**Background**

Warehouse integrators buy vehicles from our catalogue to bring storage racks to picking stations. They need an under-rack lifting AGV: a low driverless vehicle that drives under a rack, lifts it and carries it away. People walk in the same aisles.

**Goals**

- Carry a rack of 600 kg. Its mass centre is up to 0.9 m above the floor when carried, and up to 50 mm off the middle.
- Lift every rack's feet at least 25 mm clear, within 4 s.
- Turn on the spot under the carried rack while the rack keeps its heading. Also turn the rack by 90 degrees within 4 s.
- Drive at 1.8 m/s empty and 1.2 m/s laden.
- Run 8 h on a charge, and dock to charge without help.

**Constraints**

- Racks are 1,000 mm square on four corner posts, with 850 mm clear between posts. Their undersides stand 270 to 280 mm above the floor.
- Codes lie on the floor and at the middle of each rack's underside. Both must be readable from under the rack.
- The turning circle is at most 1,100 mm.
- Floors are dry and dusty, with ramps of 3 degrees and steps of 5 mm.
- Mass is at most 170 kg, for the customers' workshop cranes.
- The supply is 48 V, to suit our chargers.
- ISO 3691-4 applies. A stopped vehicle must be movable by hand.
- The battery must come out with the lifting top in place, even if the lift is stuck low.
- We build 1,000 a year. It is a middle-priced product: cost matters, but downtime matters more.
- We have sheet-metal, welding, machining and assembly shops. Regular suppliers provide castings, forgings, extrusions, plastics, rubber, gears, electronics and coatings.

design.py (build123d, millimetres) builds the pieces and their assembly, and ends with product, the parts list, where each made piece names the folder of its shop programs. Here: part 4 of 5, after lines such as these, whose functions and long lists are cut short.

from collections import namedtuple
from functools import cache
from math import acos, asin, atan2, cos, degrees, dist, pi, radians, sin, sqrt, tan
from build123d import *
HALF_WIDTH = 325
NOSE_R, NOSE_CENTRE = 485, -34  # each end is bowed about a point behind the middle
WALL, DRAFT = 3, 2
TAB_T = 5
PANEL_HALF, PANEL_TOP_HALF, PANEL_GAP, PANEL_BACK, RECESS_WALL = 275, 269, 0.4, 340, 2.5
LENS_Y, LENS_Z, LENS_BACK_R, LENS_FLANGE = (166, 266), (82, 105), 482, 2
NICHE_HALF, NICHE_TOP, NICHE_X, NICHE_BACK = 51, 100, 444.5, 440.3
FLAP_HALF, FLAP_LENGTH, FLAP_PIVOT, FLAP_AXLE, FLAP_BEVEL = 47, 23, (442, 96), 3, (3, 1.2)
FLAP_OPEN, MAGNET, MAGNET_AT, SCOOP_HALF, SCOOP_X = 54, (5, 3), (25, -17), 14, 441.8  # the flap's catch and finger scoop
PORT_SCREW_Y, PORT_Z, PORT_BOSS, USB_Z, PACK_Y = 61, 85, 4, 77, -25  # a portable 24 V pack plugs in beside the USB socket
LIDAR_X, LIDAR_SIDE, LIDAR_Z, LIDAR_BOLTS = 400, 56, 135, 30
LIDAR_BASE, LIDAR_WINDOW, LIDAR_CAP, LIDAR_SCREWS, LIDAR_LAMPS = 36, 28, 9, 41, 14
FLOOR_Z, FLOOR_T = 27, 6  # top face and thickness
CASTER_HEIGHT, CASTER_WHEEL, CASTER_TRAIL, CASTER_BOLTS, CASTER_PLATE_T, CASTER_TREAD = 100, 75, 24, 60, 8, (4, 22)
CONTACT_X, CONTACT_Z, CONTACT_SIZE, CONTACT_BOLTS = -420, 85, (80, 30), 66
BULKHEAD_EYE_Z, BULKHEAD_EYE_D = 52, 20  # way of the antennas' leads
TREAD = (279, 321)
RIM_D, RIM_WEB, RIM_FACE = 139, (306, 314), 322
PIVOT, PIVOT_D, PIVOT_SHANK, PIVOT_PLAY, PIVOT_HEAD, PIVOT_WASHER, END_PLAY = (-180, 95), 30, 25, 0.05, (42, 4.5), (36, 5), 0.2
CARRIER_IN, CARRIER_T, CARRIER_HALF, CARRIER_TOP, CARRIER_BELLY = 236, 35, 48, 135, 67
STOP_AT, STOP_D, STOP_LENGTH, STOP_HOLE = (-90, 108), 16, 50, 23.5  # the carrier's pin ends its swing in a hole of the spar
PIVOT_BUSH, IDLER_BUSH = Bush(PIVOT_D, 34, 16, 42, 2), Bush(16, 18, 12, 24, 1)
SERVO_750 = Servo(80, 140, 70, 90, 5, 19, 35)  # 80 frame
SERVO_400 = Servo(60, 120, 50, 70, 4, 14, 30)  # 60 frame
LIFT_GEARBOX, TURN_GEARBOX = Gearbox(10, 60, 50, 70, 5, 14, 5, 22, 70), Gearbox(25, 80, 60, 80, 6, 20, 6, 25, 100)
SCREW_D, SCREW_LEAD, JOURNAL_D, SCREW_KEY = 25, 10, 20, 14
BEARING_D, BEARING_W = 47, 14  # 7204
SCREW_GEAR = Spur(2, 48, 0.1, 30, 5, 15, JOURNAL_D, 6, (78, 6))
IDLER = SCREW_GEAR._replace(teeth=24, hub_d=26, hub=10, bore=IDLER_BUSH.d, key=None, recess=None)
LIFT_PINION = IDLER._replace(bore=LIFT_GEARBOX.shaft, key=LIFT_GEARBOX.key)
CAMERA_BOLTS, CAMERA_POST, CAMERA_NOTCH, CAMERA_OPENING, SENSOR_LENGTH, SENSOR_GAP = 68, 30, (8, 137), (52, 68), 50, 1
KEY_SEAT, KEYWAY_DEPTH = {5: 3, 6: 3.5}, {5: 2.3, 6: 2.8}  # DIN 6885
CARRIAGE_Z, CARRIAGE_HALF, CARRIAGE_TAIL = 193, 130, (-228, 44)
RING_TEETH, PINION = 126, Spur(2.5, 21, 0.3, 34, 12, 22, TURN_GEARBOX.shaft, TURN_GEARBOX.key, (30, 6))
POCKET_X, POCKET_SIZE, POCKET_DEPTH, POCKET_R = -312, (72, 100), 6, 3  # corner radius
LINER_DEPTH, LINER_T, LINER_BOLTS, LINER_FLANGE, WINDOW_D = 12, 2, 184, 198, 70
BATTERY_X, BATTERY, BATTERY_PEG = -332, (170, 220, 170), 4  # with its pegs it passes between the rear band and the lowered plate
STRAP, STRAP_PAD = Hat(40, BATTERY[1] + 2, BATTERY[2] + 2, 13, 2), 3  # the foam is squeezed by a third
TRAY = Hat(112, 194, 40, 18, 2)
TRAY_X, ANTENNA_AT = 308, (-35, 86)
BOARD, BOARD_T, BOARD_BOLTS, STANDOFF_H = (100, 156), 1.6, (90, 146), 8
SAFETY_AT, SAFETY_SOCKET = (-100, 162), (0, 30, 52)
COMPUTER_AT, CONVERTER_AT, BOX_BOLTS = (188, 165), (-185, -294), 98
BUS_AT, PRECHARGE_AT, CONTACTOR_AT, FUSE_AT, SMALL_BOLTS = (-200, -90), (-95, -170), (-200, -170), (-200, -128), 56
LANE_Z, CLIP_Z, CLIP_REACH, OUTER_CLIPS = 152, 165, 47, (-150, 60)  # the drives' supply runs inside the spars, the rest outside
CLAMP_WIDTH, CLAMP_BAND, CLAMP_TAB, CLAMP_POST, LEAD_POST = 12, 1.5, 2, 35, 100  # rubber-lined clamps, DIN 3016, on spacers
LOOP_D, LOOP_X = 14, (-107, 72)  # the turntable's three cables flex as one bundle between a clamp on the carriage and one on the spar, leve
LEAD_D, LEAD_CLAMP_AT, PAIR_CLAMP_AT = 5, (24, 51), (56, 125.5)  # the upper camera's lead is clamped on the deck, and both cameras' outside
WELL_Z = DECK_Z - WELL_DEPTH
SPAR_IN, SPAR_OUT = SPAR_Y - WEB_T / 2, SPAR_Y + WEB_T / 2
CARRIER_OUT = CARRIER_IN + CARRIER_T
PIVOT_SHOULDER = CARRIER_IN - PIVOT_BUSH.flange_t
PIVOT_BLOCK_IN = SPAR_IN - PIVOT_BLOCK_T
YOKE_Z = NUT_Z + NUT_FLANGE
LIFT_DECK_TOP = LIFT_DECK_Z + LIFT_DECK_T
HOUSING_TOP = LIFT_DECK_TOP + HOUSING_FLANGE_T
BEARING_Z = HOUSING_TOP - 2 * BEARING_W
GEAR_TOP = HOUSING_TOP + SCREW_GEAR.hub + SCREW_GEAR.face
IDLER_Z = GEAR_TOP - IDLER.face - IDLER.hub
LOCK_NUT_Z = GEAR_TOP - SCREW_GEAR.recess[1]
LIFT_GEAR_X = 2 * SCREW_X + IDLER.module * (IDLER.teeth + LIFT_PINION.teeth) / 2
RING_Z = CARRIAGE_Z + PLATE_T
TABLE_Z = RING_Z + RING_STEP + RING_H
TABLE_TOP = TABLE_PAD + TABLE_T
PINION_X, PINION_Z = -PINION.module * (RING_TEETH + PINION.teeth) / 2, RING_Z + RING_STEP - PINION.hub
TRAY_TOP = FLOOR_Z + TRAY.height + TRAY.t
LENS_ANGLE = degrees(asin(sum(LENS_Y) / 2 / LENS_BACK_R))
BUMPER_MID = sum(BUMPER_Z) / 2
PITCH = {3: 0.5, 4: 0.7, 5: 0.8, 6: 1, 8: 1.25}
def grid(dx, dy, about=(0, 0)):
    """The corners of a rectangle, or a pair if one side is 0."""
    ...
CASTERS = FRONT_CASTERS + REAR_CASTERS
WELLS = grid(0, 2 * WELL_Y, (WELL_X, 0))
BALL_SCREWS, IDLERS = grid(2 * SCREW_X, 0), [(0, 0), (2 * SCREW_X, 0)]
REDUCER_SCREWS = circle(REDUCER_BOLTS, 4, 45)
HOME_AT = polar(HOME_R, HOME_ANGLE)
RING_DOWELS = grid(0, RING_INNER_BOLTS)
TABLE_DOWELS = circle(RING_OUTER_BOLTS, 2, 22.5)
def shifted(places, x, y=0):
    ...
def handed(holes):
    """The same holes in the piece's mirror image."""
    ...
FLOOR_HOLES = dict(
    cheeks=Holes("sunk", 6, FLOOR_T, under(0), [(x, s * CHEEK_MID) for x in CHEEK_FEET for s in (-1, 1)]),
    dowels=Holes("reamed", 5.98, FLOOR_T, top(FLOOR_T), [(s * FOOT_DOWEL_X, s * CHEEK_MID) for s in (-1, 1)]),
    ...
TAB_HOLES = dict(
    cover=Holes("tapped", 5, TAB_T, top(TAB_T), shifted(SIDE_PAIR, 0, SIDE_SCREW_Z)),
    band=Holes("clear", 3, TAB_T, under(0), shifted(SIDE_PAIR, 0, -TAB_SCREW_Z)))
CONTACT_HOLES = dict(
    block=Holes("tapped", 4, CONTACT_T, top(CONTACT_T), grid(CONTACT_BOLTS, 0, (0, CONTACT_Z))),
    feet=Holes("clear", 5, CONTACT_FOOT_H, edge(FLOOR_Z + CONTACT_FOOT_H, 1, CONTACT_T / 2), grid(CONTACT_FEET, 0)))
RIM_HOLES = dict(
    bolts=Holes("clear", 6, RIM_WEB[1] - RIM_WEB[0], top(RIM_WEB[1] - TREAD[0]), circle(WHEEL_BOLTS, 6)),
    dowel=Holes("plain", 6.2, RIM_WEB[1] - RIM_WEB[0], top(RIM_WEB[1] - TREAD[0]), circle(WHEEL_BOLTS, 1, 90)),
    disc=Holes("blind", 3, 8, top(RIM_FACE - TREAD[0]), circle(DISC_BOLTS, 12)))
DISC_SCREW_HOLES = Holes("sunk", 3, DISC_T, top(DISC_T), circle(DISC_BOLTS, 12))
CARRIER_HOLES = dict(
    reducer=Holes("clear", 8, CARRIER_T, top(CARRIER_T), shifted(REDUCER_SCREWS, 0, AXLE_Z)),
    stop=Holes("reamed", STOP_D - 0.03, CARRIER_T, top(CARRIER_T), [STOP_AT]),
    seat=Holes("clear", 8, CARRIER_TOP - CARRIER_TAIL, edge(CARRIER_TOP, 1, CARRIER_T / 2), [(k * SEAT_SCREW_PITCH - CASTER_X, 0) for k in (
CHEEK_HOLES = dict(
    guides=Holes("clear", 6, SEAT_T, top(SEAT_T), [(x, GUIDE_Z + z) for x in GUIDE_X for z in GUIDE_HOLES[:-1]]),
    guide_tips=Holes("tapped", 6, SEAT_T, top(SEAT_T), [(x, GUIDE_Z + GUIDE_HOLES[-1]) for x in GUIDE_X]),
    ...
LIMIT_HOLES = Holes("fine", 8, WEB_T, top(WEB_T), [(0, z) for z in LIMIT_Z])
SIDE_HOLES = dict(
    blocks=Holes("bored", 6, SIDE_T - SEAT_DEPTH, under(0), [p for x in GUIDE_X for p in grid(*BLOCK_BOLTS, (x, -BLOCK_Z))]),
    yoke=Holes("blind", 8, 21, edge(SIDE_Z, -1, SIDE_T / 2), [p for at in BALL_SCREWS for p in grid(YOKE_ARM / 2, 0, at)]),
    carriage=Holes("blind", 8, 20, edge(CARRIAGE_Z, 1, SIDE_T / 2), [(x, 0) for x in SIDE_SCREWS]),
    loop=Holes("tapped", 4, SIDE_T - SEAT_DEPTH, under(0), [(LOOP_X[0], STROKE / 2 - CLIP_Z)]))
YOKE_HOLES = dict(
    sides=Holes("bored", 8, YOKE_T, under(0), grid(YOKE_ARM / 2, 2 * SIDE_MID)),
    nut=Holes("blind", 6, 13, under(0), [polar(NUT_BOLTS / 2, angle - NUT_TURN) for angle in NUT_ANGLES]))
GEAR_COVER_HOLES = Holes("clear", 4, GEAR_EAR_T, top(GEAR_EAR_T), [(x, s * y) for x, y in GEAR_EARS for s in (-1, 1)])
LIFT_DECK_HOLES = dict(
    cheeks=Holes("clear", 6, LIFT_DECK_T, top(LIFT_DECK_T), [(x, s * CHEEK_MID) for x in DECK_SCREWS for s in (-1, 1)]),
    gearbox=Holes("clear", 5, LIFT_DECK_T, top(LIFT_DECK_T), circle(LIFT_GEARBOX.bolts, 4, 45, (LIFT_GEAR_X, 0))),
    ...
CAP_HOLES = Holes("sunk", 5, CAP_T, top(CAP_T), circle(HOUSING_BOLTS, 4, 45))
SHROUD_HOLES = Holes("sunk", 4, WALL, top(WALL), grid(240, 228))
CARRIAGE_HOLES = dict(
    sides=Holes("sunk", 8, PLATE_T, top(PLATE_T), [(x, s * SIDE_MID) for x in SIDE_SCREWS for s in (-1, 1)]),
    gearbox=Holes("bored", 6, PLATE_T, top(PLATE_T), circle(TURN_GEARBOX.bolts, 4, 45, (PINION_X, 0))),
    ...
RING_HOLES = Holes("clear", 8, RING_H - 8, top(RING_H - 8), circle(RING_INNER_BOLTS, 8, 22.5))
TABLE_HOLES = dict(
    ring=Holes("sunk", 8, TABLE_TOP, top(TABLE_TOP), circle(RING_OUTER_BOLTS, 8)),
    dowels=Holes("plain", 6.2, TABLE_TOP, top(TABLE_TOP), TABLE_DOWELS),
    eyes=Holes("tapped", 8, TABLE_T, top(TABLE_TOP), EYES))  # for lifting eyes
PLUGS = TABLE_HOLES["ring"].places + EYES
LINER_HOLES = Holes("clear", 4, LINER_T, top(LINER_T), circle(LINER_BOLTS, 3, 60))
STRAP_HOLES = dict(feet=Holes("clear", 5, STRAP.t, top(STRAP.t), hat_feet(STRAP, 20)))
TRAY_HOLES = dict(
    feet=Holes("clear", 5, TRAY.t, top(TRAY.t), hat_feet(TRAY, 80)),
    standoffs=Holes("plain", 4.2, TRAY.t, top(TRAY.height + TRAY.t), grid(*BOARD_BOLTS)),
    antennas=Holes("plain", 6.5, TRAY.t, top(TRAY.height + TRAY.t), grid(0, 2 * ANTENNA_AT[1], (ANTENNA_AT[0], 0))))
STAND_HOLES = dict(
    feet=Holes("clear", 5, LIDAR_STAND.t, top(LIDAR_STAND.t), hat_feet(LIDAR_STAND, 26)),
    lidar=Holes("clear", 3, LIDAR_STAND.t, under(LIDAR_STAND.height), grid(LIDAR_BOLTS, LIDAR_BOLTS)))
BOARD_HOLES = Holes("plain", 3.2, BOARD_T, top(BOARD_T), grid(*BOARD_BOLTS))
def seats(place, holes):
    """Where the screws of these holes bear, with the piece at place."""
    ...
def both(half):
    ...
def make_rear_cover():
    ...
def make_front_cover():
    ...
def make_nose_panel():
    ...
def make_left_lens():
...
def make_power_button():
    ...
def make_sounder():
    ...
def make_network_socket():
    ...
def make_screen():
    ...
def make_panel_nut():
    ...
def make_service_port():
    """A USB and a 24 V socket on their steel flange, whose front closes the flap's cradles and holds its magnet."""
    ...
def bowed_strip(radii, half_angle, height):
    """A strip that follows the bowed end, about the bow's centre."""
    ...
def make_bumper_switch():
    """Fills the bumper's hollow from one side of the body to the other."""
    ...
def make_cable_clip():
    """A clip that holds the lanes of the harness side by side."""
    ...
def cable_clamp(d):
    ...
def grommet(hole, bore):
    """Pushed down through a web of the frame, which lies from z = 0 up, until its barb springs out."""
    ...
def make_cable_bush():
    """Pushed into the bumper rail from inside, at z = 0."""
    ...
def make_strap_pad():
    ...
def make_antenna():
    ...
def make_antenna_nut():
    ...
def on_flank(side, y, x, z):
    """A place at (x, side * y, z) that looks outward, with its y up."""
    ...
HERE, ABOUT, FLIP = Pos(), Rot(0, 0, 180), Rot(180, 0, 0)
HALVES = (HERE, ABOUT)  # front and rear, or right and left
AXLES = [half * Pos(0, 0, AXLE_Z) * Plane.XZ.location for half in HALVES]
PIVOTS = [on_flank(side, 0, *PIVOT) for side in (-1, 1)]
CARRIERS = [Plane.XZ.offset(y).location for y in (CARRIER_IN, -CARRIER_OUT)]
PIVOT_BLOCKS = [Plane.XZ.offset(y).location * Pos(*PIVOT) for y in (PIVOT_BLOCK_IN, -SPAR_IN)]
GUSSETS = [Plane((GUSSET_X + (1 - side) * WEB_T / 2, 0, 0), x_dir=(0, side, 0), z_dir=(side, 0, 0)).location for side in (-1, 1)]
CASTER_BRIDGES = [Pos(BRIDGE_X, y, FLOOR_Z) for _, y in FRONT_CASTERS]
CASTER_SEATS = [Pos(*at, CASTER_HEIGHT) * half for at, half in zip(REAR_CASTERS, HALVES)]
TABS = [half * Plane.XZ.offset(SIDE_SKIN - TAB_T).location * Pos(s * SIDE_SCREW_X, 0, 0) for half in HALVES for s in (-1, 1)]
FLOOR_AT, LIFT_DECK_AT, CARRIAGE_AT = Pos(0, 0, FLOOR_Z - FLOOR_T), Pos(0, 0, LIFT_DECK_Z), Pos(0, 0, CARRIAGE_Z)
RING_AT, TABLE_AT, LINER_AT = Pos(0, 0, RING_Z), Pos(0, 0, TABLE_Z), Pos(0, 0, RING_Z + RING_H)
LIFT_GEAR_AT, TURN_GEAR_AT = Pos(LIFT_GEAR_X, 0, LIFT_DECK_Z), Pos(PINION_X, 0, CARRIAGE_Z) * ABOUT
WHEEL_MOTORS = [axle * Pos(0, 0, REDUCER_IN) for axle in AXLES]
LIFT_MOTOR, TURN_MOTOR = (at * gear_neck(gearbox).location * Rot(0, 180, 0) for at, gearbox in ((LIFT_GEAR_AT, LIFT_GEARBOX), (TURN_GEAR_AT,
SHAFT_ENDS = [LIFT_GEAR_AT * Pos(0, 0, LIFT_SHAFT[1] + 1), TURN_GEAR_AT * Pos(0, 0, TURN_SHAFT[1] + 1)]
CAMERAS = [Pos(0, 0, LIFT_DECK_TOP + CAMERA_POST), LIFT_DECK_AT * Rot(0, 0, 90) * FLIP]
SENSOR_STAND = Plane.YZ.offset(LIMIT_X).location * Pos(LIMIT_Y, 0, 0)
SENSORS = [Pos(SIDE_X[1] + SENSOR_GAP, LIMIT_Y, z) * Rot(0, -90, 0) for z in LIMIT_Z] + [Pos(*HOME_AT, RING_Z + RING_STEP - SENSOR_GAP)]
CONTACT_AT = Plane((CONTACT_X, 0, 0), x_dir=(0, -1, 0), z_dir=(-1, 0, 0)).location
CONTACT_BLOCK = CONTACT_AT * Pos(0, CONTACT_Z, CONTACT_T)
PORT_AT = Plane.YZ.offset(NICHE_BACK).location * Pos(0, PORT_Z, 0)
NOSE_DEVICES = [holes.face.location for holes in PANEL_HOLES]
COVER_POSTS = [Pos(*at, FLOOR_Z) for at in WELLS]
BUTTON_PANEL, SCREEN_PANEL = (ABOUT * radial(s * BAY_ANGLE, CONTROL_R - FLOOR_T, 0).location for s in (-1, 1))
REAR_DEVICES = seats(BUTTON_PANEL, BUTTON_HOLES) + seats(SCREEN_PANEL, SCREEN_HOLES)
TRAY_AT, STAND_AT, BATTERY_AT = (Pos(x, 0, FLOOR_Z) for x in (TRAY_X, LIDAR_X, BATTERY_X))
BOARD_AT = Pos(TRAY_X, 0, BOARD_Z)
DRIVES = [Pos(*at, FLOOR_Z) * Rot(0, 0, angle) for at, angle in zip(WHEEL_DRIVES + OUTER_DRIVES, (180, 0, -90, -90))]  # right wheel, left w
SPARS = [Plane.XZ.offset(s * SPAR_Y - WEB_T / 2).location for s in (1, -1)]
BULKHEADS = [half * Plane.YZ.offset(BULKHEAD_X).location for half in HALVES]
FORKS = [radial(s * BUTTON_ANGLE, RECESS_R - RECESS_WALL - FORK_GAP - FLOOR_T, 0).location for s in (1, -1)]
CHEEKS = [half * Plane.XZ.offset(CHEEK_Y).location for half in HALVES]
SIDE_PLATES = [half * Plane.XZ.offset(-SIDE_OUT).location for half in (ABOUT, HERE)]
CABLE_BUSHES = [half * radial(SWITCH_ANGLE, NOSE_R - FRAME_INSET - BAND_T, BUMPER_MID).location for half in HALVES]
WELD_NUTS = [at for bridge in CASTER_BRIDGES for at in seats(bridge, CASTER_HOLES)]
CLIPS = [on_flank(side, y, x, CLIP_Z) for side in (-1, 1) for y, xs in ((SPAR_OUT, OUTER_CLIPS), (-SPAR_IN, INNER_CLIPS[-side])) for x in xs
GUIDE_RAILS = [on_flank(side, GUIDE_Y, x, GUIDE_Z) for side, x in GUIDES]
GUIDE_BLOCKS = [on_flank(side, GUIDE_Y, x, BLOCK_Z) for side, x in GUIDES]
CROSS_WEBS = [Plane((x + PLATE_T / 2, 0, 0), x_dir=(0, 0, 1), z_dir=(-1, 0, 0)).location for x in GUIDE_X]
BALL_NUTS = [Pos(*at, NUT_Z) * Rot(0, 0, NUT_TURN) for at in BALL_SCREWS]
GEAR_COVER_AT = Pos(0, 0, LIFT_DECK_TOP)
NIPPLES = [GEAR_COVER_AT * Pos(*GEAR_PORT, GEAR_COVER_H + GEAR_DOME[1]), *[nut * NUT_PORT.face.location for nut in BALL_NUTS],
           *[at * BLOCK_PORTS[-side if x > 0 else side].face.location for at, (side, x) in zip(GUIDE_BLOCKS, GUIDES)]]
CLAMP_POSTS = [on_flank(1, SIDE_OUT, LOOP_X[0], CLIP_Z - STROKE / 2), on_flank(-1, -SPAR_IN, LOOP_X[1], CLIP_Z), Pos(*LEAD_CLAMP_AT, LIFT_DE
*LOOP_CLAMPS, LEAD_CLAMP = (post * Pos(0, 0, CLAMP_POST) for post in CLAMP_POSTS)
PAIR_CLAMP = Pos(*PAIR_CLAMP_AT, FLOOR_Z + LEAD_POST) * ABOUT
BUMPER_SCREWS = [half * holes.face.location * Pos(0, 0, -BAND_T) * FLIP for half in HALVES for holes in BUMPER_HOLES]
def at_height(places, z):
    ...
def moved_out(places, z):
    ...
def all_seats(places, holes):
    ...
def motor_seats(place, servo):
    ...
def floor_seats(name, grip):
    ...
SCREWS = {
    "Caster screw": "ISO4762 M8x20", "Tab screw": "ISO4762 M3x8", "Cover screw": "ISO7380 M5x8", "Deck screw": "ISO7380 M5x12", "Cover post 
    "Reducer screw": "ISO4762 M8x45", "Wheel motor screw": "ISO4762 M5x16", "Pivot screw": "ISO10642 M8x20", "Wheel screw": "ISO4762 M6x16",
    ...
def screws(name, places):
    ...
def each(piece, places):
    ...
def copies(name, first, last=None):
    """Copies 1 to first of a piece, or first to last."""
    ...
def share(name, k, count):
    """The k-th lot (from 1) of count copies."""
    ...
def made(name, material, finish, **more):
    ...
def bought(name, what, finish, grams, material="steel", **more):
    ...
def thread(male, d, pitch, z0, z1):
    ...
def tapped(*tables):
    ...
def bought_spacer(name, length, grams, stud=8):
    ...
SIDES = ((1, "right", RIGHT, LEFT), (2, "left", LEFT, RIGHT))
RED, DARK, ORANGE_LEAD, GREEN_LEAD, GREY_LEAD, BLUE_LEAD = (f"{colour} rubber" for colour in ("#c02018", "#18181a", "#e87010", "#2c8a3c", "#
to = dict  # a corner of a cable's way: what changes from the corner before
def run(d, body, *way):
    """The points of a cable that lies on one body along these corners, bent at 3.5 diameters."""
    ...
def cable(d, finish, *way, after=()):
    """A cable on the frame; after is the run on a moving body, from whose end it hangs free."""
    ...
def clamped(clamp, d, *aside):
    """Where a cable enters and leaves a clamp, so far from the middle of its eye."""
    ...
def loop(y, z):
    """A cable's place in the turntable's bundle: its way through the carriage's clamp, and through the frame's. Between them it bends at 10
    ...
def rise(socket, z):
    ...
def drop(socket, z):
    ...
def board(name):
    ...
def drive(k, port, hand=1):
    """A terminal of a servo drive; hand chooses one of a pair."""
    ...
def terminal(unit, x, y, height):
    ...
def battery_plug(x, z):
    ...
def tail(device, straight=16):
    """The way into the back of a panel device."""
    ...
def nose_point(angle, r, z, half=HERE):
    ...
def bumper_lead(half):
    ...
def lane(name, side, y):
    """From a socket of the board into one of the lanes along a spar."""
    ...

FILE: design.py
def signal_cables():
    stop, power, sounder, release, screen = REAR_DEVICES
    *limits, home = (tuple((sensor * Pos(0, 0, -SENSOR_LENGTH)).position) for sensor in SENSORS)
    lights = [[nose_point(side * (LENS_ANGLE - 4), LENS_BACK_R - 3 - inward, sum(LENS_Z) / 2) for inward in (20, 0)] for side in (1, -1)]
    moving, fixed = loop(1.5, 5.2)
    return [
        *[cable(6, GREY_LEAD, *rise(board(name), 145), to(y=side * 125), to(x=200, y=side * 165, z=120), *drop(drive(k, "control"), 120)) for k, name, side in ((0, "right wheel", -1), (1, "left wheel", 1))],
        *[cable(5, GREY_LEAD, *lane(name, side, 135), to(y=side * 170, z=144), to(y=drive(k, "control")[1]), *drop(drive(k, "control"), 144)) for k, name, side in ((2, "lift", -1), (3, "turntable", 1))],
        cable(8, GREY_LEAD, *lane("safety", 1, 214), to(x=-66), to(x=SAFETY_AT[0], z=125), *drop(terminal(SAFETY_AT, *SAFETY_SOCKET), 96)),
        cable(4, GREY_LEAD, *lane("power button", 1, 234), to(x=-246), to(x=-290, y=135), *tail(power)),
        cable(3, GREY_LEAD, *lane("sounder", 1, 239), to(x=-254), to(x=-305, y=135, z=190), *tail(sounder)),
        cable(3, GREY_LEAD, *lane("release", 1, 243), to(x=-261), to(x=-300, y=172), *tail(release)),
        cable(4, RED, *lane("rear stop", 1, 248), to(x=-270), to(x=-302, y=178, z=190), *tail(stop)),
        cable(3, GREY_LEAD, *lane("contactor", -1, 234), to(x=CONTACTOR_AT[0] + 2), *drop(terminal(CONTACTOR_AT, 2, 11, 58), LANE_Z)),
        cable(3, GREY_LEAD, *lane("precharge", -1, 238), to(x=-226), to(y=-186), to(x=-150, z=126), *drop(terminal(PRECHARGE_AT, 0, 4, 30), 136)),
        cable(3, GREY_LEAD, *lane("battery", -1, 242), to(x=-240), to(x=BATTERY_X + 48, y=-170), battery_plug(48, LANE_Z - FLOOR_Z)),
        cable(3, GREY_LEAD, *lane("rear bumper", -1, 246), to(x=-250), to(x=-300, y=-160, z=140), to(x=-312, y=-122, z=110), to(x=-418), to(z=BUMPER_MID), *bumper_lead(ABOUT)),
        cable(4, GREY_LEAD, *lane("screen", -1, 251), to(x=-258), to(x=-305, y=-160, z=170), *tail(screen)),
        cable(4, RED, *rise(board("front stop"), 146), to(y=160), *tail(NOSE_DEVICES[0])),
        cable(4, RED, (NICHE_BACK - 12, PACK_Y, USB_Z), to(x=370), to(z=108), *drop(board("pack"), 108)),
        cable(3, GREY_LEAD, *rise(board("front bumper"), 104), to(x=369, y=70), to(x=385, y=95), to(z=BUMPER_MID), *bumper_lead(HERE)),
        *[cable(3, GREY_LEAD, *rise(board(name), 116), to(x=368, y=side * 66), to(x=378, y=side * 150), *ends) for name, side, ends in zip(("left light", "right light"), (1, -1), lights)],
        cable(5, GREY_LEAD, *rise(board("lidar"), 100), to(x=325, y=-6, z=116), to(z=LIDAR_Z + 10), to(x=LIDAR_X - LIDAR_SIDE / 2 - 6)),
        cable(3, GREY_LEAD, limits[0], to(x=220), to(z=106), to(x=248, y=66), to(y=-4), *drop(board("lower limit"), 106)),
        cable(3, GREY_LEAD, limits[1], to(x=213), to(x=228, z=118), to(x=248, y=66), to(y=12), *drop(board("upper limit"), 118)),
        cable(3, GREY_LEAD, fixed[0], to(x=110), to(x=150, z=LANE_Z), to(x=board("home")[0]), *drop(board("home"), LANE_Z),
              after=run(3, "carriage", home, to(z=146), to(x=-130), to(y=moving[0][1], z=moving[0][2]), moving[1]))]


def computer_cables():
    def socket(x):
        return terminal(COMPUTER_AT, x, -26, 51)

    upper, lower = (tuple((camera * Pos(26, 0, 8)).position) for camera in CAMERAS)
    held, inner, outer = clamped(LEAD_CLAMP, LEAD_D)[0], *(clamped(PAIR_CLAMP, 2 * LEAD_D, 0, y, 0)[0] for y in both(LEAD_D / 2))
    left, right = ((TRAY_X + ANTENNA_AT[0], side * ANTENNA_AT[1], TRAY_TOP - 8) for side in (1, -1))
    return [
        cable(LEAD_D, BLUE_LEAD, upper, to(x=44), to(y=24), (held[0], held[1] - 7, held[2]), to(y=74), to(z=inner[2]), to(y=inner[1]), to(x=75), to(x=130, y=131), *drop(socket(-30), inner[2])),
        cable(LEAD_D, BLUE_LEAD, lower, to(y=62), to(x=20, y=95, z=outer[2]), to(y=outer[1]), *drop(socket(-39), outer[2])),
        cable(5, BLUE_LEAD, *reversed(tail(NOSE_DEVICES[1], 10)), to(x=352, y=-150, z=132), to(x=356, y=-52), to(x=253, y=-25), to(y=75), *drop(socket(-18), 132)),
        cable(5, BLUE_LEAD, (LIDAR_X - LIDAR_SIDE / 2 - 6, 6, LIDAR_Z + 10), to(x=300), to(x=247, y=32, z=139), to(y=82), *drop(socket(-6), 139)),
        cable(4, GREY_LEAD, (NICHE_BACK - 12, 0, USB_Z), to(x=385), to(x=365, z=124), to(x=284, y=14), to(x=276, y=58), to(x=256, y=80), *drop(socket(6), 124)),
        cable(6, GREY_LEAD, *rise(board("computer"), 112), to(x=256, y=34), to(y=104), *drop(socket(18), 112)),
        cable(2.5, DARK, *rise(left, BULKHEAD_EYE_Z + 0.2), to(x=231), to(z=96), *drop(socket(38), 96)),
        cable(2.5, DARK, *rise(right, 46), to(y=60), to(x=262, y=83, z=49), to(x=226), to(z=90), *drop(socket(29), 90))]


if __name__ == "__main__":
    assembly = Compound(children=[
        FLOOR_AT * make_floor(),  # Floor-1
        *each(make_spar(), SPARS),  # Spar
        *each(make_bulkhead(), BULKHEADS),  # Bulkhead
        *each(make_pivot_block(), PIVOT_BLOCKS),  # Pivot block
        *each(make_gusset(), GUSSETS),  # Gusset
        *each(make_caster_bridge(), CASTER_BRIDGES),  # Caster bridge
        *each(make_weld_nut(), WELD_NUTS),  # Weld nut
        *each(make_panel_fork(), FORKS),  # Panel fork
        BUTTON_PANEL * make_button_panel(),  # Button panel-1
        SCREEN_PANEL * make_screen_panel(),  # Screen panel-1
        SENSOR_STAND * make_sensor_stand(),  # Sensor stand-1
        *each(make_bumper_rail(), HALVES),  # Bumper rail
        HERE * make_front_band(),  # Front band-1
        ABOUT * make_rear_band(),  # Rear band-1
        *each(make_kick_strip(), HALVES),  # Kick strip
        CONTACT_AT * make_contact_plate(),  # Contact plate-1
        *screws("Contact plate screw", seats(CONTACT_AT, CONTACT_HOLES["feet"])),  # Contact plate screw
        *each(make_floor_cap(), at_height(BALL_SCREWS, FLOOR_Z - FLOOR_T)),  # Floor cap
        *each(make_cover_tab(), TABS),  # Cover tab
        *screws("Tab screw", [at for tab in TABS for at in seats(tab, TAB_HOLES["band"])]),  # Tab screw
        *each(make_caster_plate(), [Pos(*at) for at in CASTERS]),  # Caster plate
        *each(make_caster_fork(), [Pos(*at) for at in CASTERS]),  # Caster fork
        *each(make_caster_wheel(), [Pos(x - CASTER_TRAIL, y, CASTER_WHEEL / 2) * Rot(angle, 0, 0) for x, y in CASTERS for angle in (90, -90)]),  # Caster wheel
        *screws("Caster screw", all_seats(at_height(CASTERS, 0), CASTER_PLATE_HOLES)),  # Caster screw

        *each(make_drive_carrier(), CARRIERS),  # Drive carrier
        *each(flanged_bush(PIVOT_BUSH), [pivot * at for pivot in PIVOTS for at in (Pos(0, 0, CARRIER_IN), Pos(0, 0, CARRIER_OUT) * FLIP)]),  # Bush
        *each(make_pivot_pin(), moved_out(PIVOTS, PIVOT_SHOULDER)),  # Pivot pin
        *each(ring(PIVOT_SHANK, 44, PIVOT_SHOULDER - SPAR_OUT), moved_out(PIVOTS, SPAR_OUT)),  # Thrust washer
        *each(make_pivot_washer(), moved_out(PIVOTS, PIVOT_BLOCK_IN - PIVOT_WASHER[1])),  # Pivot washer
        *screws("Pivot screw", [at * FLIP for at in moved_out(PIVOTS, PIVOT_BLOCK_IN - PIVOT_WASHER[1])]),  # Pivot screw
        *each(pin(STOP_D, STOP_LENGTH), [on_flank(side, CARRIER_OUT - STOP_LENGTH, *STOP_AT) for side in (-1, 1)]),  # Stop pin
        *each(make_caster_seat(), CASTER_SEATS),  # Caster seat
        *screws("Seat screw", all_seats(CARRIERS, CARRIER_HOLES["seat"])),  # Seat screw
        *each(make_wheel_reducer(), AXLES),  # Wheel reducer
        *each(make_wheel_output(), AXLES),  # Wheel output
        *each(gear_input(SERVO_750, 55), WHEEL_MOTORS),  # Wheel input
        *screws("Reducer screw", [axle * Pos(*at, CARRIER_OUT) for axle in AXLES for at in REDUCER_SCREWS]),  # Reducer screw
        *each(servo_case(SERVO_750), WHEEL_MOTORS),  # Wheel motor
        *each(servo_rotor(SERVO_750), WHEEL_MOTORS),  # Wheel rotor
        *screws("Wheel motor screw", [at for motor in WHEEL_MOTORS for at in motor_seats(motor, SERVO_750)]),  # Wheel motor screw
        *each(make_wheel_rim(), [axle * Pos(0, 0, TREAD[0]) for axle in AXLES]),  # Wheel rim
        *each(make_tyre(), [axle * Pos(0, 0, TREAD[0]) for axle in AXLES]),  # Tyre
        *screws("Wheel screw", [at for axle in AXLES for at in seats(axle * Pos(0, 0, TREAD[0]), RIM_HOLES["bolts"])]),  # Wheel screw
        *each(make_wheel_disc(), [axle * Pos(0, 0, RIM_FACE) for axle in AXLES]),  # Wheel disc
        *screws("Disc screw", [at for axle in AXLES for at in seats(axle * Pos(0, 0, RIM_FACE), DISC_SCREW_HOLES)]),  # Disc screw
        *each(make_arch(), [axle * Pos(0, 0, HALF_WIDTH) for axle in AXLES]),  # Arch
        *each(pin(6, 16), [axle * Pos(*RIM_HOLES["dowel"].places[0], RIM_WEB[0] - 9) for axle in AXLES] + at_height(RING_DOWELS, RING_Z - 8) + at_height(TABLE_DOWELS, TABLE_Z - 8) + at_height(FLOOR_HOLES["dowels"].places, FLOOR_Z - FLOOR_T) + at_height(LIFT_DECK_HOLES["dowels"].places, LIFT_DECK_TOP - 16)),  # Dowel

        CHEEKS[0] * make_right_cheek(),  # Right cheek-1
        CHEEKS[1] * make_left_cheek(),  # Left cheek-1
        *each(make_cross_web(), CROSS_WEBS),  # Cross web
        *screws("Web screw", seats(CHEEKS[0], CHEEK_HOLES["web"]) + seats(CHEEKS[1], handed(CHEEK_HOLES["web"]))),  # Web screw
        *screws("Cheek screw", seats(FLOOR_AT, FLOOR_HOLES["cheeks"])),  # Cheek screw
        LIFT_DECK_AT * make_lift_deck(),  # Lift deck-1
        *screws("Lift deck screw", seats(LIFT_DECK_AT, LIFT_DECK_HOLES["cheeks"])),  # Lift deck screw
        *each(make_guide_rail(), GUIDE_RAILS),  # Guide rail
        *screws("Rail screw", [at for rail in GUIDE_RAILS for at in seats(rail, RAIL_HOLES)[:-1]]),  # Rail screw
        *screws("Rail tip screw", [seats(rail, RAIL_HOLES)[-1] for rail in GUIDE_RAILS]),  # Rail tip screw
        *each(make_guide_block(), GUIDE_BLOCKS),  # Guide block
        SIDE_PLATES[0] * make_right_side_plate(),  # Right side plate-1
        SIDE_PLATES[1] * make_left_side_plate(),  # Left side plate-1
        *screws("Block screw", seats(SIDE_PLATES[0], handed(SIDE_HOLES["blocks"])) + seats(SIDE_PLATES[1], SIDE_HOLES["blocks"])),  # Block screw
        *each(make_yoke(), at_height(BALL_SCREWS, YOKE_Z)),  # Yoke
        *screws("Yoke screw", all_seats(at_height(BALL_SCREWS, YOKE_Z), YOKE_HOLES["sides"])),  # Yoke screw
        *each(make_ball_screw(), at_height(BALL_SCREWS, 0)),  # Ball screw
        *each(make_ball_nut(), BALL_NUTS),  # Ball nut
        *screws("Nut screw", all_seats(BALL_NUTS, NUT_HOLES)),  # Nut screw
        *each(make_bearing_housing(), at_height(BALL_SCREWS, LIFT_DECK_TOP)),  # Bearing housing
        *each(ring(JOURNAL_D, 30, BEARING_W), [Pos(*at, BEARING_Z + k * BEARING_W) for at in BALL_SCREWS for k in (0, 1)]),  # Bearing inner
        *each(ring(30.1, BEARING_D, BEARING_W), [Pos(*at, BEARING_Z + k * BEARING_W) for at in BALL_SCREWS for k in (0, 1)]),  # Bearing outer

        *each(make_bearing_cap(), at_height(BALL_SCREWS, HOUSING_TOP)),  # Bearing cap
        *screws("Cap screw", all_seats(at_height(BALL_SCREWS, HOUSING_TOP), CAP_HOLES)),  # Cap screw
        *each(key(SCREW_GEAR.key, SCREW_KEY), at_height(shifted(BALL_SCREWS, JOURNAL_D / 2 - KEY_SEAT[SCREW_GEAR.key]), SCREW_KEY_Z)),  # Screw key
        *each(make_screw_gear(), at_height(BALL_SCREWS, HOUSING_TOP)),  # Screw gear
        *each(make_lock_nut(), at_height(BALL_SCREWS, LOCK_NUT_Z)),  # Lock nut
        *each(make_idler_gear(), [at * Rot(0, 0, 180 / IDLER.teeth) for at in at_height(IDLERS, IDLER_Z)]),  # Idler gear
        *each(flanged_bush(IDLER_BUSH), [place for at in IDLERS for place in (Pos(*at, IDLER_Z), Pos(*at, GEAR_TOP) * FLIP)]),  # Idler bush
        *each(make_idler_pin(), at_height(IDLERS, LIFT_DECK_TOP)),  # Idler pin
        Pos(LIFT_GEAR_X, 0, IDLER_Z) * make_lift_pinion(),  # Lift pinion-1
        LIFT_GEAR_AT * gear_case(LIFT_GEARBOX),  # Lift gearbox-1
        LIFT_GEAR_AT * gear_output(LIFT_GEARBOX, LIFT_SHAFT),  # Lift output-1
        LIFT_MOTOR * gear_input(SERVO_400, input_length(LIFT_GEARBOX)),  # Lift input-1
        *screws("Lift gearbox screw", seats(LIFT_DECK_AT, LIFT_DECK_HOLES["gearbox"])),  # Lift gearbox screw
        *each(servo_case(SERVO_400), [LIFT_MOTOR, TURN_MOTOR]),  # Small motor
        *each(servo_rotor(SERVO_400), [LIFT_MOTOR, TURN_MOTOR]),  # Small rotor
        *screws("Small motor screw", motor_seats(LIFT_MOTOR, SERVO_400) + motor_seats(TURN_MOTOR, SERVO_400)),  # Small motor screw
        LIFT_GEAR_AT * gear_key(LIFT_GEARBOX, LIFT_SHAFT) * key(LIFT_GEARBOX.key, LIFT_GEARBOX.key_length),  # Gear key-1
        *each(ring(5.3, 26, 2), SHAFT_ENDS),  # End washer
        *screws("End screw", moved_out(SHAFT_ENDS, 2)),  # End screw
        GEAR_COVER_AT * make_gear_cover(),  # Gear cover-1
        *screws("Gear cover screw", seats(GEAR_COVER_AT, GEAR_COVER_HOLES)),  # Gear cover screw
        NIPPLES[0] * make_nipple_insert(),  # Nipple insert-1
        *each(make_grease_nipple(), NIPPLES),  # Grease nipple
        Pos(0, 0, FLOOR_Z) * make_floor_window(),  # Floor window-1
        *each(spacer(CAMERA_POST), at_height(grid(0, CAMERA_BOLTS), LIFT_DECK_TOP)),  # Camera post
        *each(make_code_camera(), CAMERAS),  # Code camera
        *screws("Camera screw", [camera * Pos(*at, 4) for camera in CAMERAS for at in grid(0, CAMERA_BOLTS)]),  # Camera screw
        *each(make_proximity_sensor(), SENSORS),  # Proximity sensor
        *each(make_sensor_nut(), seats(SENSOR_STAND, LIMIT_HOLES) + [Pos(*HOME_AT, CARRIAGE_Z) * FLIP]),  # Sensor nut

        CARRIAGE_AT * make_carriage_plate(),  # Carriage plate-1
        *screws("Carriage screw", seats(CARRIAGE_AT, CARRIAGE_HOLES["sides"])),  # Carriage screw
        TURN_GEAR_AT * gear_case(TURN_GEARBOX),  # Turn gearbox-1
        TURN_GEAR_AT * gear_output(TURN_GEARBOX, TURN_SHAFT),  # Turn output-1
        TURN_MOTOR * ABOUT * gear_input(SERVO_400, input_length(TURN_GEARBOX)),  # Turn input-1
        TURN_GEAR_AT * gear_key(TURN_GEARBOX, TURN_SHAFT) * key(TURN_GEARBOX.key, TURN_GEARBOX.key_length),  # Pinion key-1
        *screws("Turn gearbox screw", seats(CARRIAGE_AT, CARRIAGE_HOLES["gearbox"])),  # Turn gearbox screw
        *screws("Clamp screw", [hub * clamp_seat(servo).location for hub, servo in zip((*WHEEL_MOTORS, LIFT_MOTOR, TURN_MOTOR * ABOUT), (SERVO_750, SERVO_750, SERVO_400, SERVO_400))]),  # Clamp screw
        Pos(PINION_X, 0, PINION_Z) * ABOUT * make_pinion(),  # Pinion-1
        RING_AT * make_gear_shroud(),  # Gear shroud-1
        *screws("Shroud screw", seats(RING_AT, SHROUD_HOLES)),  # Shroud screw
        RING_AT * make_inner_ring(),  # Inner ring-1
        RING_AT * make_outer_ring(),  # Outer ring-1
        *screws("Ring screw", seats(RING_AT, RING_HOLES)),  # Ring screw
        LINER_AT * make_liner(),  # Liner-1
        *screws("Liner screw", seats(LINER_AT, LINER_HOLES)),  # Liner screw
        LINER_AT * Pos(0, 0, LINER_T - LINER_DEPTH) * disc(WINDOW_D, 2),  # Camera window-1
        TABLE_AT * make_lifting_plate(),  # Lifting plate-1
        *screws("Plate screw", seats(TABLE_AT, TABLE_HOLES["ring"])),  # Plate screw
        TABLE_AT * Pos(0, 0, TABLE_TOP) * make_mat(),  # Mat-1
        *each(make_plug(), [TABLE_AT * Pos(*at, TABLE_TOP) for at in PLUGS]),  # Plug
        TABLE_AT * Pos(0, 0, TABLE_TOP - POCKET_DEPTH) * make_type_plate(),  # Type plate-1

        BATTERY_AT * make_battery(),  # Battery-1
        BATTERY_AT * make_battery_strap(),  # Battery strap-1
        BATTERY_AT * Pos(0, 0, STRAP.height) * make_strap_pad(),  # Strap pad-1
        *each(make_servo_drive(), DRIVES[:2]),  # Servo drive
        *each(make_servo_drive(), DRIVES[2:]),  # Axis amplifier
        Pos(*SAFETY_AT, FLOOR_Z) * make_safety_controller(),  # Safety controller-1
        Pos(*COMPUTER_AT, FLOOR_Z) * ABOUT * make_computer(),  # Computer-1
        Pos(*CONVERTER_AT, FLOOR_Z) * Rot(0, 0, 90) * make_converter(),  # Converter-1
        Pos(*CONTACTOR_AT, FLOOR_Z) * Rot(0, 0, 90) * make_contactor(),  # Contactor-1
        Pos(*PRECHARGE_AT, FLOOR_Z) * Rot(0, 0, 90) * make_precharge_unit(),  # Precharge unit-1
        Pos(*FUSE_AT, FLOOR_Z) * Rot(0, 0, 90) * make_fuse_holder(),  # Fuse holder-1
        Pos(*BUS_AT, FLOOR_Z) * Rot(0, 0, 90) * make_bus_block(),  # Bus block-1
        *screws("Floor screw", [at for name in ("drives", "boxes", "power", "arches") for at in floor_seats(name, 3)]),  # Floor screw
        BULKHEADS[0] * Pos(*BULKHEAD_EYE) * grommet(BULKHEAD_EYE_D, 12),  # Bulkhead grommet-1
        *each(make_cable_bush(), CABLE_BUSHES),  # Cable bush
        *each(make_cable_clip(), CLIPS),  # Cable clip
        *each(spacer(CLAMP_POST), CLAMP_POSTS),  # Clamp post
        Pos(*PAIR_CLAMP_AT, FLOOR_Z) * spacer(LEAD_POST, FLOOR_T),  # Lead post-1
        *each(cable_clamp(LOOP_D), LOOP_CLAMPS),  # Loop clamp
        LEAD_CLAMP * cable_clamp(LEAD_D),  # Lead clamp-1
        PAIR_CLAMP * cable_clamp(2 * LEAD_D),  # Pair clamp-1
        *screws("Clip screw", moved_out(CLIPS, 3) + moved_out([*LOOP_CLAMPS, LEAD_CLAMP, PAIR_CLAMP], CLAMP_TAB)),  # Clip screw
        TRAY_AT * make_board_tray(),  # Board tray-1
        *each(ring(3, 4.2, STANDOFF_H), [at * Pos(0, 0, -TRAY.t) for at in seats(TRAY_AT, TRAY_HOLES["standoffs"])]),  # Standoff
        BOARD_AT * make_control_board(),  # Control board-1
        *screws("Board screw", seats(BOARD_AT, BOARD_HOLES)),  # Board screw
        *each(make_antenna(), seats(TRAY_AT, TRAY_HOLES["antennas"])),  # Antenna
        *each(make_antenna_nut(), [at * Pos(0, 0, -TRAY.t) * FLIP for at in seats(TRAY_AT, TRAY_HOLES["antennas"])]),  # Antenna nut
        STAND_AT * make_lidar_stand(),  # Lidar stand-1
        *screws("Bracket screw", seats(TRAY_AT, TRAY_HOLES["feet"]) + seats(STAND_AT, STAND_HOLES["feet"]) + seats(BATTERY_AT, STRAP_HOLES["feet"])),  # Bracket screw
        Pos(LIDAR_X, 0, LIDAR_Z) * make_lidar_base(),  # Lidar base-1
        Pos(LIDAR_X, 0, LIDAR_Z + LIDAR_BASE) * make_lidar_window(),  # Lidar window-1
        Pos(LIDAR_X, 0, LIDAR_Z + LIDAR_BASE + LIDAR_WINDOW) * make_lidar_head(),  # Lidar head-1
        *screws("Lidar screw", seats(STAND_AT, STAND_HOLES["lidar"])),  # Lidar screw
        CONTACT_BLOCK * make_contact_block(),  # Contact block-1
        *each(make_contact_pad(), [CONTACT_BLOCK * Pos(*at, CONTACT_BLOCK_T) for at in CONTACT_PADS]),  # Contact pad
        *screws("Contact screw", [CONTACT_BLOCK * Pos(*at, 10) for at in grid(CONTACT_BOLTS, 0)]),  # Contact screw

        *each(make_bumper(), HALVES),  # Bumper
        *each(make_bumper_switch(), HALVES),  # Bumper switch
        *each(make_clamp_strip(), HALVES),  # Clamp strip
        *screws("Bumper screw", BUMPER_SCREWS),  # Bumper screw
        *each(make_cover_post(), COVER_POSTS),  # Cover post
        *each(tapping_screw(3.5, 19, 6.6, 2.9), [at for post in COVER_POSTS for at in seats(post, COVER_POST_HOLES)]),  # Panel screw
        *screws("Cover post screw", seats(FLOOR_AT, FLOOR_HOLES["cover_posts"])),  # Cover post screw
        HERE * make_nose_panel(),  # Nose panel-1
        HERE * make_left_lens(),  # Left lens-1
        HERE * make_right_lens(),  # Right lens-1
        *each(bowed_strip((LENS_BACK_R - 3, LENS_BACK_R - 0.03), 5.4, 10), [Pos(NOSE_CENTRE, 0, sum(LENS_Z) / 2) * Rot(0, 0, s * LENS_ANGLE) for s in (1, -1)]),  # Light strip
        Pos(FLAP_PIVOT[0], 0, FLAP_PIVOT[1]) * make_flap(),  # Flap-1
        Plane.YZ.offset(NICHE_BACK).location * Pos(MAGNET_AT[0], FLAP_PIVOT[1] + MAGNET_AT[1]) * disc(*MAGNET),  # Magnet-1
        PORT_AT * make_service_port(),  # Service port-1
        *each(tapping_screw(2.9, 9.5, 5.5, 2.4), [PORT_AT * Pos(*at, -PORT_BOSS - 2) * FLIP for at in grid(2 * PORT_SCREW_Y, 0)]),  # Port screw
        *each(make_stop_button(), [NOSE_DEVICES[0], REAR_DEVICES[0]]),  # Stop button
        NOSE_DEVICES[1] * make_network_socket(),  # Network socket-1
        REAR_DEVICES[1] * make_power_button(),  # Power button-1
        REAR_DEVICES[2] * make_sounder(),  # Sounder-1
        REAR_DEVICES[3] * make_power_button(),  # Release button-1
        REAR_DEVICES[4] * make_screen(),  # Screen-1
        *each(make_panel_nut(), moved_out(NOSE_DEVICES, -RECESS_WALL) + moved_out(REAR_DEVICES, -FLOOR_T)),  # Panel nut
        ABOUT * make_rear_cover(),  # Rear cover-1
        HERE * make_front_cover(),  # Front cover-1
        *screws("Cover screw", [tab * Pos(*at, TAB_T + WALL - 0.15) for tab in TABS for at in TAB_HOLES["cover"].places]),  # Cover screw
        *screws("Deck screw", [Pos(*at, WELL_Z) for at in WELLS]),  # Deck screw
    ])

    STEEL, ALUMINIUM = "mild steel S235", "aluminium 6061-T6"
    ORANGE, GRAPHITE, BLACK, GREY = "#ff9408 paint", "#38393b paint", "black plastic", "#d2d2d4 rubber"
    BIG_SERVO = "servo motor 48 V 750 W 3000 rpm, 80 frame, with 3.2 N m brake and 17-bit encoder"
    SMALL_SERVO = "servo motor 48 V 400 W 3000 rpm, 60 frame, with 1.3 N m brake and 17-bit encoder"
    WHEEL_GEAR, LIFT_GEAR = "planetary wheel reducer 12:1, flange output, 5 kN radial", "right-angle planetary gearbox 10:1, 60 frame"
    TURN_GEAR = "right-angle two-stage planetary gearbox 25:1, 80 frame, 3 kN radial"
    CASTER, BALL_SCREW, BEARING = "twin-wheel AGV swivel caster 75 mm, 300 kg, for 2 m/s", "ball screw 25 x 10 with flange nut and wipers, ends machined", "angular contact ball bearing 7204 B-2RS, sealed and greased for life"
    SLEWING_RING, CONTACTS = "four-point slewing ring 320 x 170 x 31, 126 teeth of module 2.5, sealed", "charging contact block 60 V 30 A"
    LIDAR = "safety lidar 270 degrees, four field sets chosen by two pairs of inputs, two protective field outputs, 24 V 4 W"
    BARREL_THREAD = thread(True, 22, 1, 0, -BARREL)
    LIFT_RATIO = LIFT_GEARBOX.ratio * SCREW_GEAR.teeth / LIFT_PINION.teeth
    TURN_RATIO = TURN_GEARBOX.ratio * RING_TEETH / PINION.teeth
    MOTOR_SPEED = 3000 * 6  # degrees a second

    product = {
        "name": "Under-rack lifting AGV, 600 kg",
        "yearly": 1000,
        "pieces": {
            **made("Floor", "structural steel S355", GRAPHITE), **made("Spar", STEEL, GRAPHITE), **made("Bulkhead", STEEL, GRAPHITE), **made("Caster bridge", STEEL, GRAPHITE),
            **made("Bumper rail", STEEL, GRAPHITE), **made("Front band", STEEL, GRAPHITE), **made("Rear band", STEEL, GRAPHITE), **made("Contact plate", ALUMINIUM, "aluminium"),
            **made("Pivot block", STEEL, GRAPHITE), **made("Gusset", STEEL, GRAPHITE), **made("Button panel", STEEL, GRAPHITE), **made("Screen panel", STEEL, GRAPHITE), **made("Sensor stand", STEEL, GRAPHITE, threads=tapped(LIMIT_HOLES)),
            **made("Kick strip", STEEL, GRAPHITE), **made("Panel fork", STEEL, GRAPHITE), **made("Cover tab", STEEL, "zinc steel"), **made("Cover post", ALUMINIUM, "aluminium"),
            **made("Front cover", "ABS", ORANGE), **made("Rear cover", "ABS", ORANGE), **made("Nose panel", "ABS", ORANGE), **made("Flap", "ABS", ORANGE),
            **made("Left lens", "PC", "#55565a plastic"), **made("Right lens", "PC", "#55565a plastic"), **made("Arch", "ABS", "#38393b plastic"), **made("Bumper", "rubber EPDM", "black rubber"),
            **made("Wheel rim", ALUMINIUM, "aluminium"), **made("Tyre", "TPU", "#303032 plastic"), **made("Wheel disc", "aluminium 5052-H32", GRAPHITE),
            **made("Drive carrier", ALUMINIUM, "aluminium"), **made("Caster seat", ALUMINIUM, "aluminium"), **made("Pivot pin", "steel C45", "steel"), **made("Idler pin", "steel C45", "steel"),
            **made("Screw gear", "alloy steel 42CrMo4", "steel"), **made("Idler gear", "alloy steel 42CrMo4", "steel"), **made("Lift pinion", "alloy steel 42CrMo4", "steel"),
            **made("Right cheek", ALUMINIUM, "aluminium"), **made("Left cheek", ALUMINIUM, "aluminium"), **made("Cross web", ALUMINIUM, "aluminium"),
            **made("Right side plate", ALUMINIUM, "aluminium"), **made("Left side plate", ALUMINIUM, "aluminium"), **made("Yoke", "steel C45", "blackened steel"), **made("Lift deck", STEEL, "blackened steel"),
            **made("Bearing housing", "steel C45", "blackened steel"), **made("Bearing cap", STEEL, "blackened steel"), **made("Carriage plate", ALUMINIUM, "aluminium", threads=tapped(CARRIAGE_HOLES["home"])),
            **made("Pinion", "case-hardening steel 16MnCr5", "steel"), **made("Gear shroud", "ABS", BLACK), **made("Liner", "ABS", BLACK), **made("Lifting plate", ALUMINIUM, GRAPHITE),
            **made("Mat", "rubber NBR", GREY), **made("Plug", "rubber NBR", GREY), **made("Type plate", "aluminium 5052-H32", "aluminium"),
            **made("Battery strap", STEEL, "zinc steel"), **made("Board tray", "aluminium 5052-H32", "aluminium"), **made("Lidar stand", "galvanised steel DX51D", "zinc steel"),
            **made("Control board", "FR4", "green plastic"), **made("Gear cover", "PP", BLACK), **made("Clamp strip", STEEL, "zinc steel"),
            **{name: {"bought": size, "finish": "blackened steel"} for name, size in SCREWS.items()},
            "Port screw": {"bought": "TAPPING 2.9x9.5"}, "Panel screw": {"bought": "TAPPING 3.5x19"}, "Dowel": {"bought": "ISO2338 6x16"}, "Standoff": {"bought": "STANDOFF M3x8"},
            "Stop pin": {"bought": "ISO2338 16x50"}, "Thrust washer": {"bought": "ISO7089 M24"}, "Magnet": {"bought": "MAGNET 5x3"}, "Nipple insert": {"bought": "INSERT M6x6"},
            **bought("Weld nut", "hexagon weld nut DIN 929 M8", GRAPHITE, 5, threads=thread(False, 8, PITCH[8], *WELD_NUT)),
            **bought("Caster plate", CASTER, "zinc steel", 420), **bought("Caster fork", CASTER, "zinc steel", 480), **bought("Caster wheel", CASTER, "#b03020 plastic", 220, "TPU"),
            **bought("Bush", "self-lubricating flanged bush ISO 3547, 30 x 34 x 16", "bronze", 34, "bronze"), **bought("Idler bush", "self-lubricating flanged bush ISO 3547, 16 x 18 x 12", "bronze", 7, "bronze"),
            **bought("Pivot washer", "countersunk shaft end washer 36 x 5 for M8", "zinc steel", 35), **bought("Floor cap", "snap-in sheet plug for a 72 mm hole", BLACK, 8, "LDPE"),
            **bought("Wheel motor", BIG_SERVO, "black paint", 2300, "aluminium"), **bought("Wheel rotor", BIG_SERVO, "steel", 800),
            **bought("Small motor", SMALL_SERVO, "black paint", 1200, "aluminium"), **bought("Small rotor", SMALL_SERVO, "steel", 400),
            **bought("Wheel reducer", WHEEL_GEAR, "steel", 1900, threads=tapped(*REDUCER_THREADS)), **bought("Wheel output", WHEEL_GEAR, "steel", 1400, threads=tapped(*OUTPUT_THREADS)), **bought("Wheel input", WHEEL_GEAR, "steel", 250, threads=tapped(clamp_thread(SERVO_750))),
            **bought("Lift gearbox", LIFT_GEAR, "aluminium", 1400, threads=tapped(gear_threads(LIFT_GEARBOX), motor_threads(SERVO_400, gear_neck(LIFT_GEARBOX)))),
            **bought("Lift output", LIFT_GEAR, "steel", 300, threads=tapped(end_thread(LIFT_SHAFT))), **bought("Lift input", LIFT_GEAR, "steel", 200, threads=tapped(clamp_thread(SERVO_400))),
            **bought("Turn gearbox", TURN_GEAR, "aluminium", 3300, threads=tapped(gear_threads(TURN_GEARBOX), motor_threads(SERVO_400, gear_neck(TURN_GEARBOX)))),
            **bought("Turn output", TURN_GEAR, "steel", 650, threads=tapped(end_thread(TURN_SHAFT))), **bought("Turn input", TURN_GEAR, "steel", 200, threads=tapped(clamp_thread(SERVO_400))),
            **bought("Guide rail", "profile rail RGR25, 175 long", "steel", 540), **bought("Guide block", "linear roller guide block RGH25HA with wipers", "steel", 750, threads=tapped(BLOCK_THREADS, *BLOCK_PORTS.values())),
            **bought("Grease nipple", "grease nipple DIN 3405 A M6", "zinc steel", 2, threads=thread(True, 6, PITCH[6], 0, -NIPPLE_THREAD)), **bought("Floor window", "toughened anti-reflection glass 62 x 78 x 2", "clear", 24, "glass"),
            **bought("Ball screw", BALL_SCREW, "steel", 560, threads=thread(True, JOURNAL_D, 1, LOCK_NUT_Z - 1, SCREW_TOP)), **bought("Ball nut", BALL_SCREW, "steel", 400, threads=tapped(NUT_PORT)),
            **bought("Bearing inner", BEARING, "steel", 40), **bought("Bearing outer", BEARING, "steel", 70),
            **bought("Lock nut", "bearing lock nut M20x1, self-locking", "blackened steel", 20, threads=thread(False, JOURNAL_D, 1, 0, 6)),
            **bought("Screw key", "parallel key DIN 6885 A 6 x 6 x 14", "steel", 4), **bought("Gear key", "parallel key DIN 6885 A 5 x 5 x 22", "steel", 4),
            **bought("Pinion key", "parallel key DIN 6885 A 6 x 6 x 25", "steel", 7), **bought("End washer", "shaft end washer 5.3 x 26 x 2", "zinc steel", 8),
            **bought("Inner ring", SLEWING_RING, "steel", 5200, threads=tapped(LINER_THREADS)), **bought("Outer ring", SLEWING_RING, "steel", 6200, threads=tapped(RING_THREADS)),
            **bought("Proximity sensor", "inductive proximity sensor M8x1, 2 mm on all metals, 24 V PNP", "chrome", 20, "brass", threads=thread(True, 8, 1, 0, -SENSOR_LENGTH)),
            **bought("Sensor nut", "sensor lock nut M8x1", "chrome", 3, "brass", threads=thread(False, 8, 1, 0, 4)),
            **bought("Code camera", "code reading camera with ring light, PoE 4 W", BLACK, 90, "aluminium"), **bought("Camera window", "anti-reflection glass disc 70 x 2", "clear", 19, "glass"),
            **bought_spacer("Camera post", CAMERA_POST, 9), **bought_spacer("Clamp post", CLAMP_POST, 11), **bought_spacer("Lead post", LEAD_POST, 33, FLOOR_T),
            **bought("Loop clamp", "rubber-lined cable clamp DIN 3016, 14 x 12", "zinc steel", 8), **bought("Pair clamp", "rubber-lined cable clamp DIN 3016, 10 x 12", "zinc steel", 6), **bought("Lead clamp", "rubber-lined cable clamp DIN 3016, 5 x 12", "zinc steel", 4),
            **bought("Battery", "LiFePO4 battery pack 48 V 32 Ah with BMS protection, thermistors, fused side output and switched charge port", "#2f5fa8 paint", 16000),
            **bought("Servo drive", "servo drive 48 V 20 A, 60 A peak, CAN, with 24 V logic supply, two-channel safe torque off, quick stop input, encoder output, brake output and release input", "#4a4d52 paint", 400, "aluminium"),
            **bought("Axis amplifier", "servo drive 48 V 12 A, 36 A peak, CAN, with 24 V logic supply, two-channel safe torque off, quick stop input and brake output, without release input", "#4a4d52 paint", 400, "aluminium"),
            **bought("Safety controller", "two-channel safety controller 24 V 4 W with two encoder inputs for safe speed, field set outputs and delayed safe outputs (SS1)", "#e8c010 plastic", 280, "PC"),
            **bought("Computer", "fanless navigation computer 24 V 25 W with inertial unit, radio and PoE switch", "aluminium", 650, "aluminium"),
            **bought("Converter", "DC-DC converter 48 V to 24 V 150 W with input fuse, output limited to 7 A", "aluminium", 400, "aluminium"),
            **bought("Contactor", "DC contactor 100 A with mirror contact, coil 24 V 4 W", BLACK, 200, "PA6-GF30"), **bought("Fuse holder", "bolt-down fuse 60 A 58 V in its holder", BLACK, 70, "PA6-GF30"),
            **bought("Bus block", "two-pole distribution block 100 A", "#8a8d90 plastic", 110, "PA6-GF30"), **bought("Precharge unit", "precharge relay with 22 ohm 25 W resistor and thermal fuse, coil 24 V 0.5 W", "aluminium", 60, "aluminium"),
            **bought("Cable clip", "harness clip for an M4 screw", "white plastic", 3, "PA6"), **bought("Bulkhead grommet", "push-in rubber grommet 12 x 20, groove 5", "black rubber", 3, "rubber"),
            **bought("Cable bush", "push-in rubber grommet 4 x 8", "black rubber", 0.4, "rubber"), **bought("Strap pad", "self-adhesive foam strip 40 x 3", "black rubber", 3, "foam"),
            **bought("Antenna", "dual-band Wi-Fi antenna, bulkhead mount", BLACK, 12, "ABS", threads=thread(True, 6.35, 0.7, 0, -8)), **bought("Antenna nut", "SMA nut 1/4-36", "brass", 0.4, "brass", threads=thread(False, 6.35, 0.7, 0, 2)),
            **bought("Lidar base", LIDAR, BLACK, 110, "aluminium", threads=tapped(LIDAR_THREADS)), **bought("Lidar window", LIDAR, "#d01820 plastic", 8, "PC"), **bought("Lidar head", LIDAR, BLACK, 20, "PC"),
            **bought("Contact block", CONTACTS, BLACK, 70, "PA6-GF30"), **bought("Contact pad", CONTACTS, "copper", 17, "copper"),

            **bought("Bumper switch", "safety edge switch profile, 2 NC, 24 V", "black rubber", 90, "rubber"), **bought("Light strip", "RGB LED strip 24 V 1.5 W, sealed", "white plastic", 4, "PVC"),
            **bought("Service port", "USB-C service socket and polarised two-pole socket 24 V 5 A on a steel flange", "#e07c08 paint", 72),
            **bought("Stop button", "emergency stop button 22 mm, 2 NC, 24 V 2 A", "#e01418 plastic", 30, "PA6", threads=BARREL_THREAD),
            **bought("Network socket", "RJ45 panel socket 22 mm", BLACK, 18, "PA6", threads=BARREL_THREAD), **bought("Power button", "latching push button switch 22 mm, 24 V 10 A", "steel", 25, threads=BARREL_THREAD),
            **bought("Release button", "momentary push button switch 22 mm, 24 V 5 A", "#2458b0 plastic", 25, threads=BARREL_THREAD),
            **bought("Sounder", "panel buzzer 22 mm, 24 V 0.5 W", BLACK, 18, "ABS", threads=BARREL_THREAD), **bought("Screen", "touch screen 3 inch for a 22 mm hole, 24 V 3 W", BLACK, 110, "ABS", threads=BARREL_THREAD),
            **bought("Panel nut", "panel nut M22x1", BLACK, 2, "PA6", threads=thread(False, 22, 1, -4, 0)),
        },
        "bodies": {
            "frame": ["Floor-1"],
            **{name: members for k, side, *_ in SIDES for name, members in {
                f"{side} carrier": [f"Drive carrier-{k}", f"Wheel reducer-{k}", f"Wheel motor-{k}", f"Stop pin-{k}", f"Caster seat-{k}", f"Caster plate-{k + 2}", *share("Bush", k, 2),
                                    *share("Seat screw", k, 3), *share("Caster screw", k + 2, 4), *share("Reducer screw", k, 4), *share("Wheel motor screw", k, 4)],
                f"{side} wheel": [f"Wheel output-{k}", f"Wheel rim-{k}", f"Tyre-{k}", f"Wheel disc-{k}", f"Dowel-{k}", *share("Wheel screw", k, 6), *share("Disc screw", k, 12)],
                f"{side} rotor": [f"Wheel rotor-{k}", f"Wheel input-{k}", f"Clamp screw-{k}"]}.items()},
            **{f"caster fork {k}": [f"Caster fork-{k}"] for k in range(1, 5)}, **{f"caster wheel {n}": [f"Caster wheel-{n}"] for n in range(1, 9)},
            "carriage": ["Carriage plate-1", "Inner ring-1", "Liner-1", "Camera window-1", "Gear shroud-1", "Turn gearbox-1", "Small motor-2", "Proximity sensor-3", "Sensor nut-3", "Right side plate-1", "Left side plate-1",
                         *copies("Yoke", 2), *copies("Ball nut", 2), *copies("Guide block", 4), *copies("Block screw", 16), *copies("Yoke screw", 8), *copies("Nut screw", 12), *copies("Carriage screw", 12),
                         *copies("Turn gearbox screw", 4), *copies("Small motor screw", 5, 8), *copies("Ring screw", 8), *copies("Liner screw", 3), *copies("Shroud screw", 4), *copies("Dowel", 3, 4),
                         *copies("Grease nipple", 2, 7), "Clamp post-1", "Loop clamp-1", "Clip screw-9"],
            **{f"lift screw {k}": [f"Ball screw-{k}", f"Screw gear-{k}", f"Screw key-{k}", f"Lock nut-{k}", *share("Bearing inner", k, 2)] for k in (1, 2)},
            **{f"idler {k}": [f"Idler gear-{k}", *share("Idler bush", k, 2)] for k in (1, 2)},
            "lift pinion": ["Lift output-1", "Lift pinion-1", "Gear key-1", "End washer-1", "End screw-1"],
            "lift rotor": ["Small rotor-1", "Lift input-1", "Clamp screw-3"],
            "plate": ["Lifting plate-1", "Outer ring-1", "Mat-1", "Type plate-1", *copies("Plug", 12), *copies("Plate screw", 8), *copies("Dowel", 5, 6)],
            "pinion": ["Pinion-1", "Turn output-1", "Pinion key-1", "End washer-2", "End screw-2"],
            "turn rotor": ["Small rotor-2", "Turn input-1", "Clamp screw-4"],
            "flap": ["Flap-1", "Magnet-1"],
        },
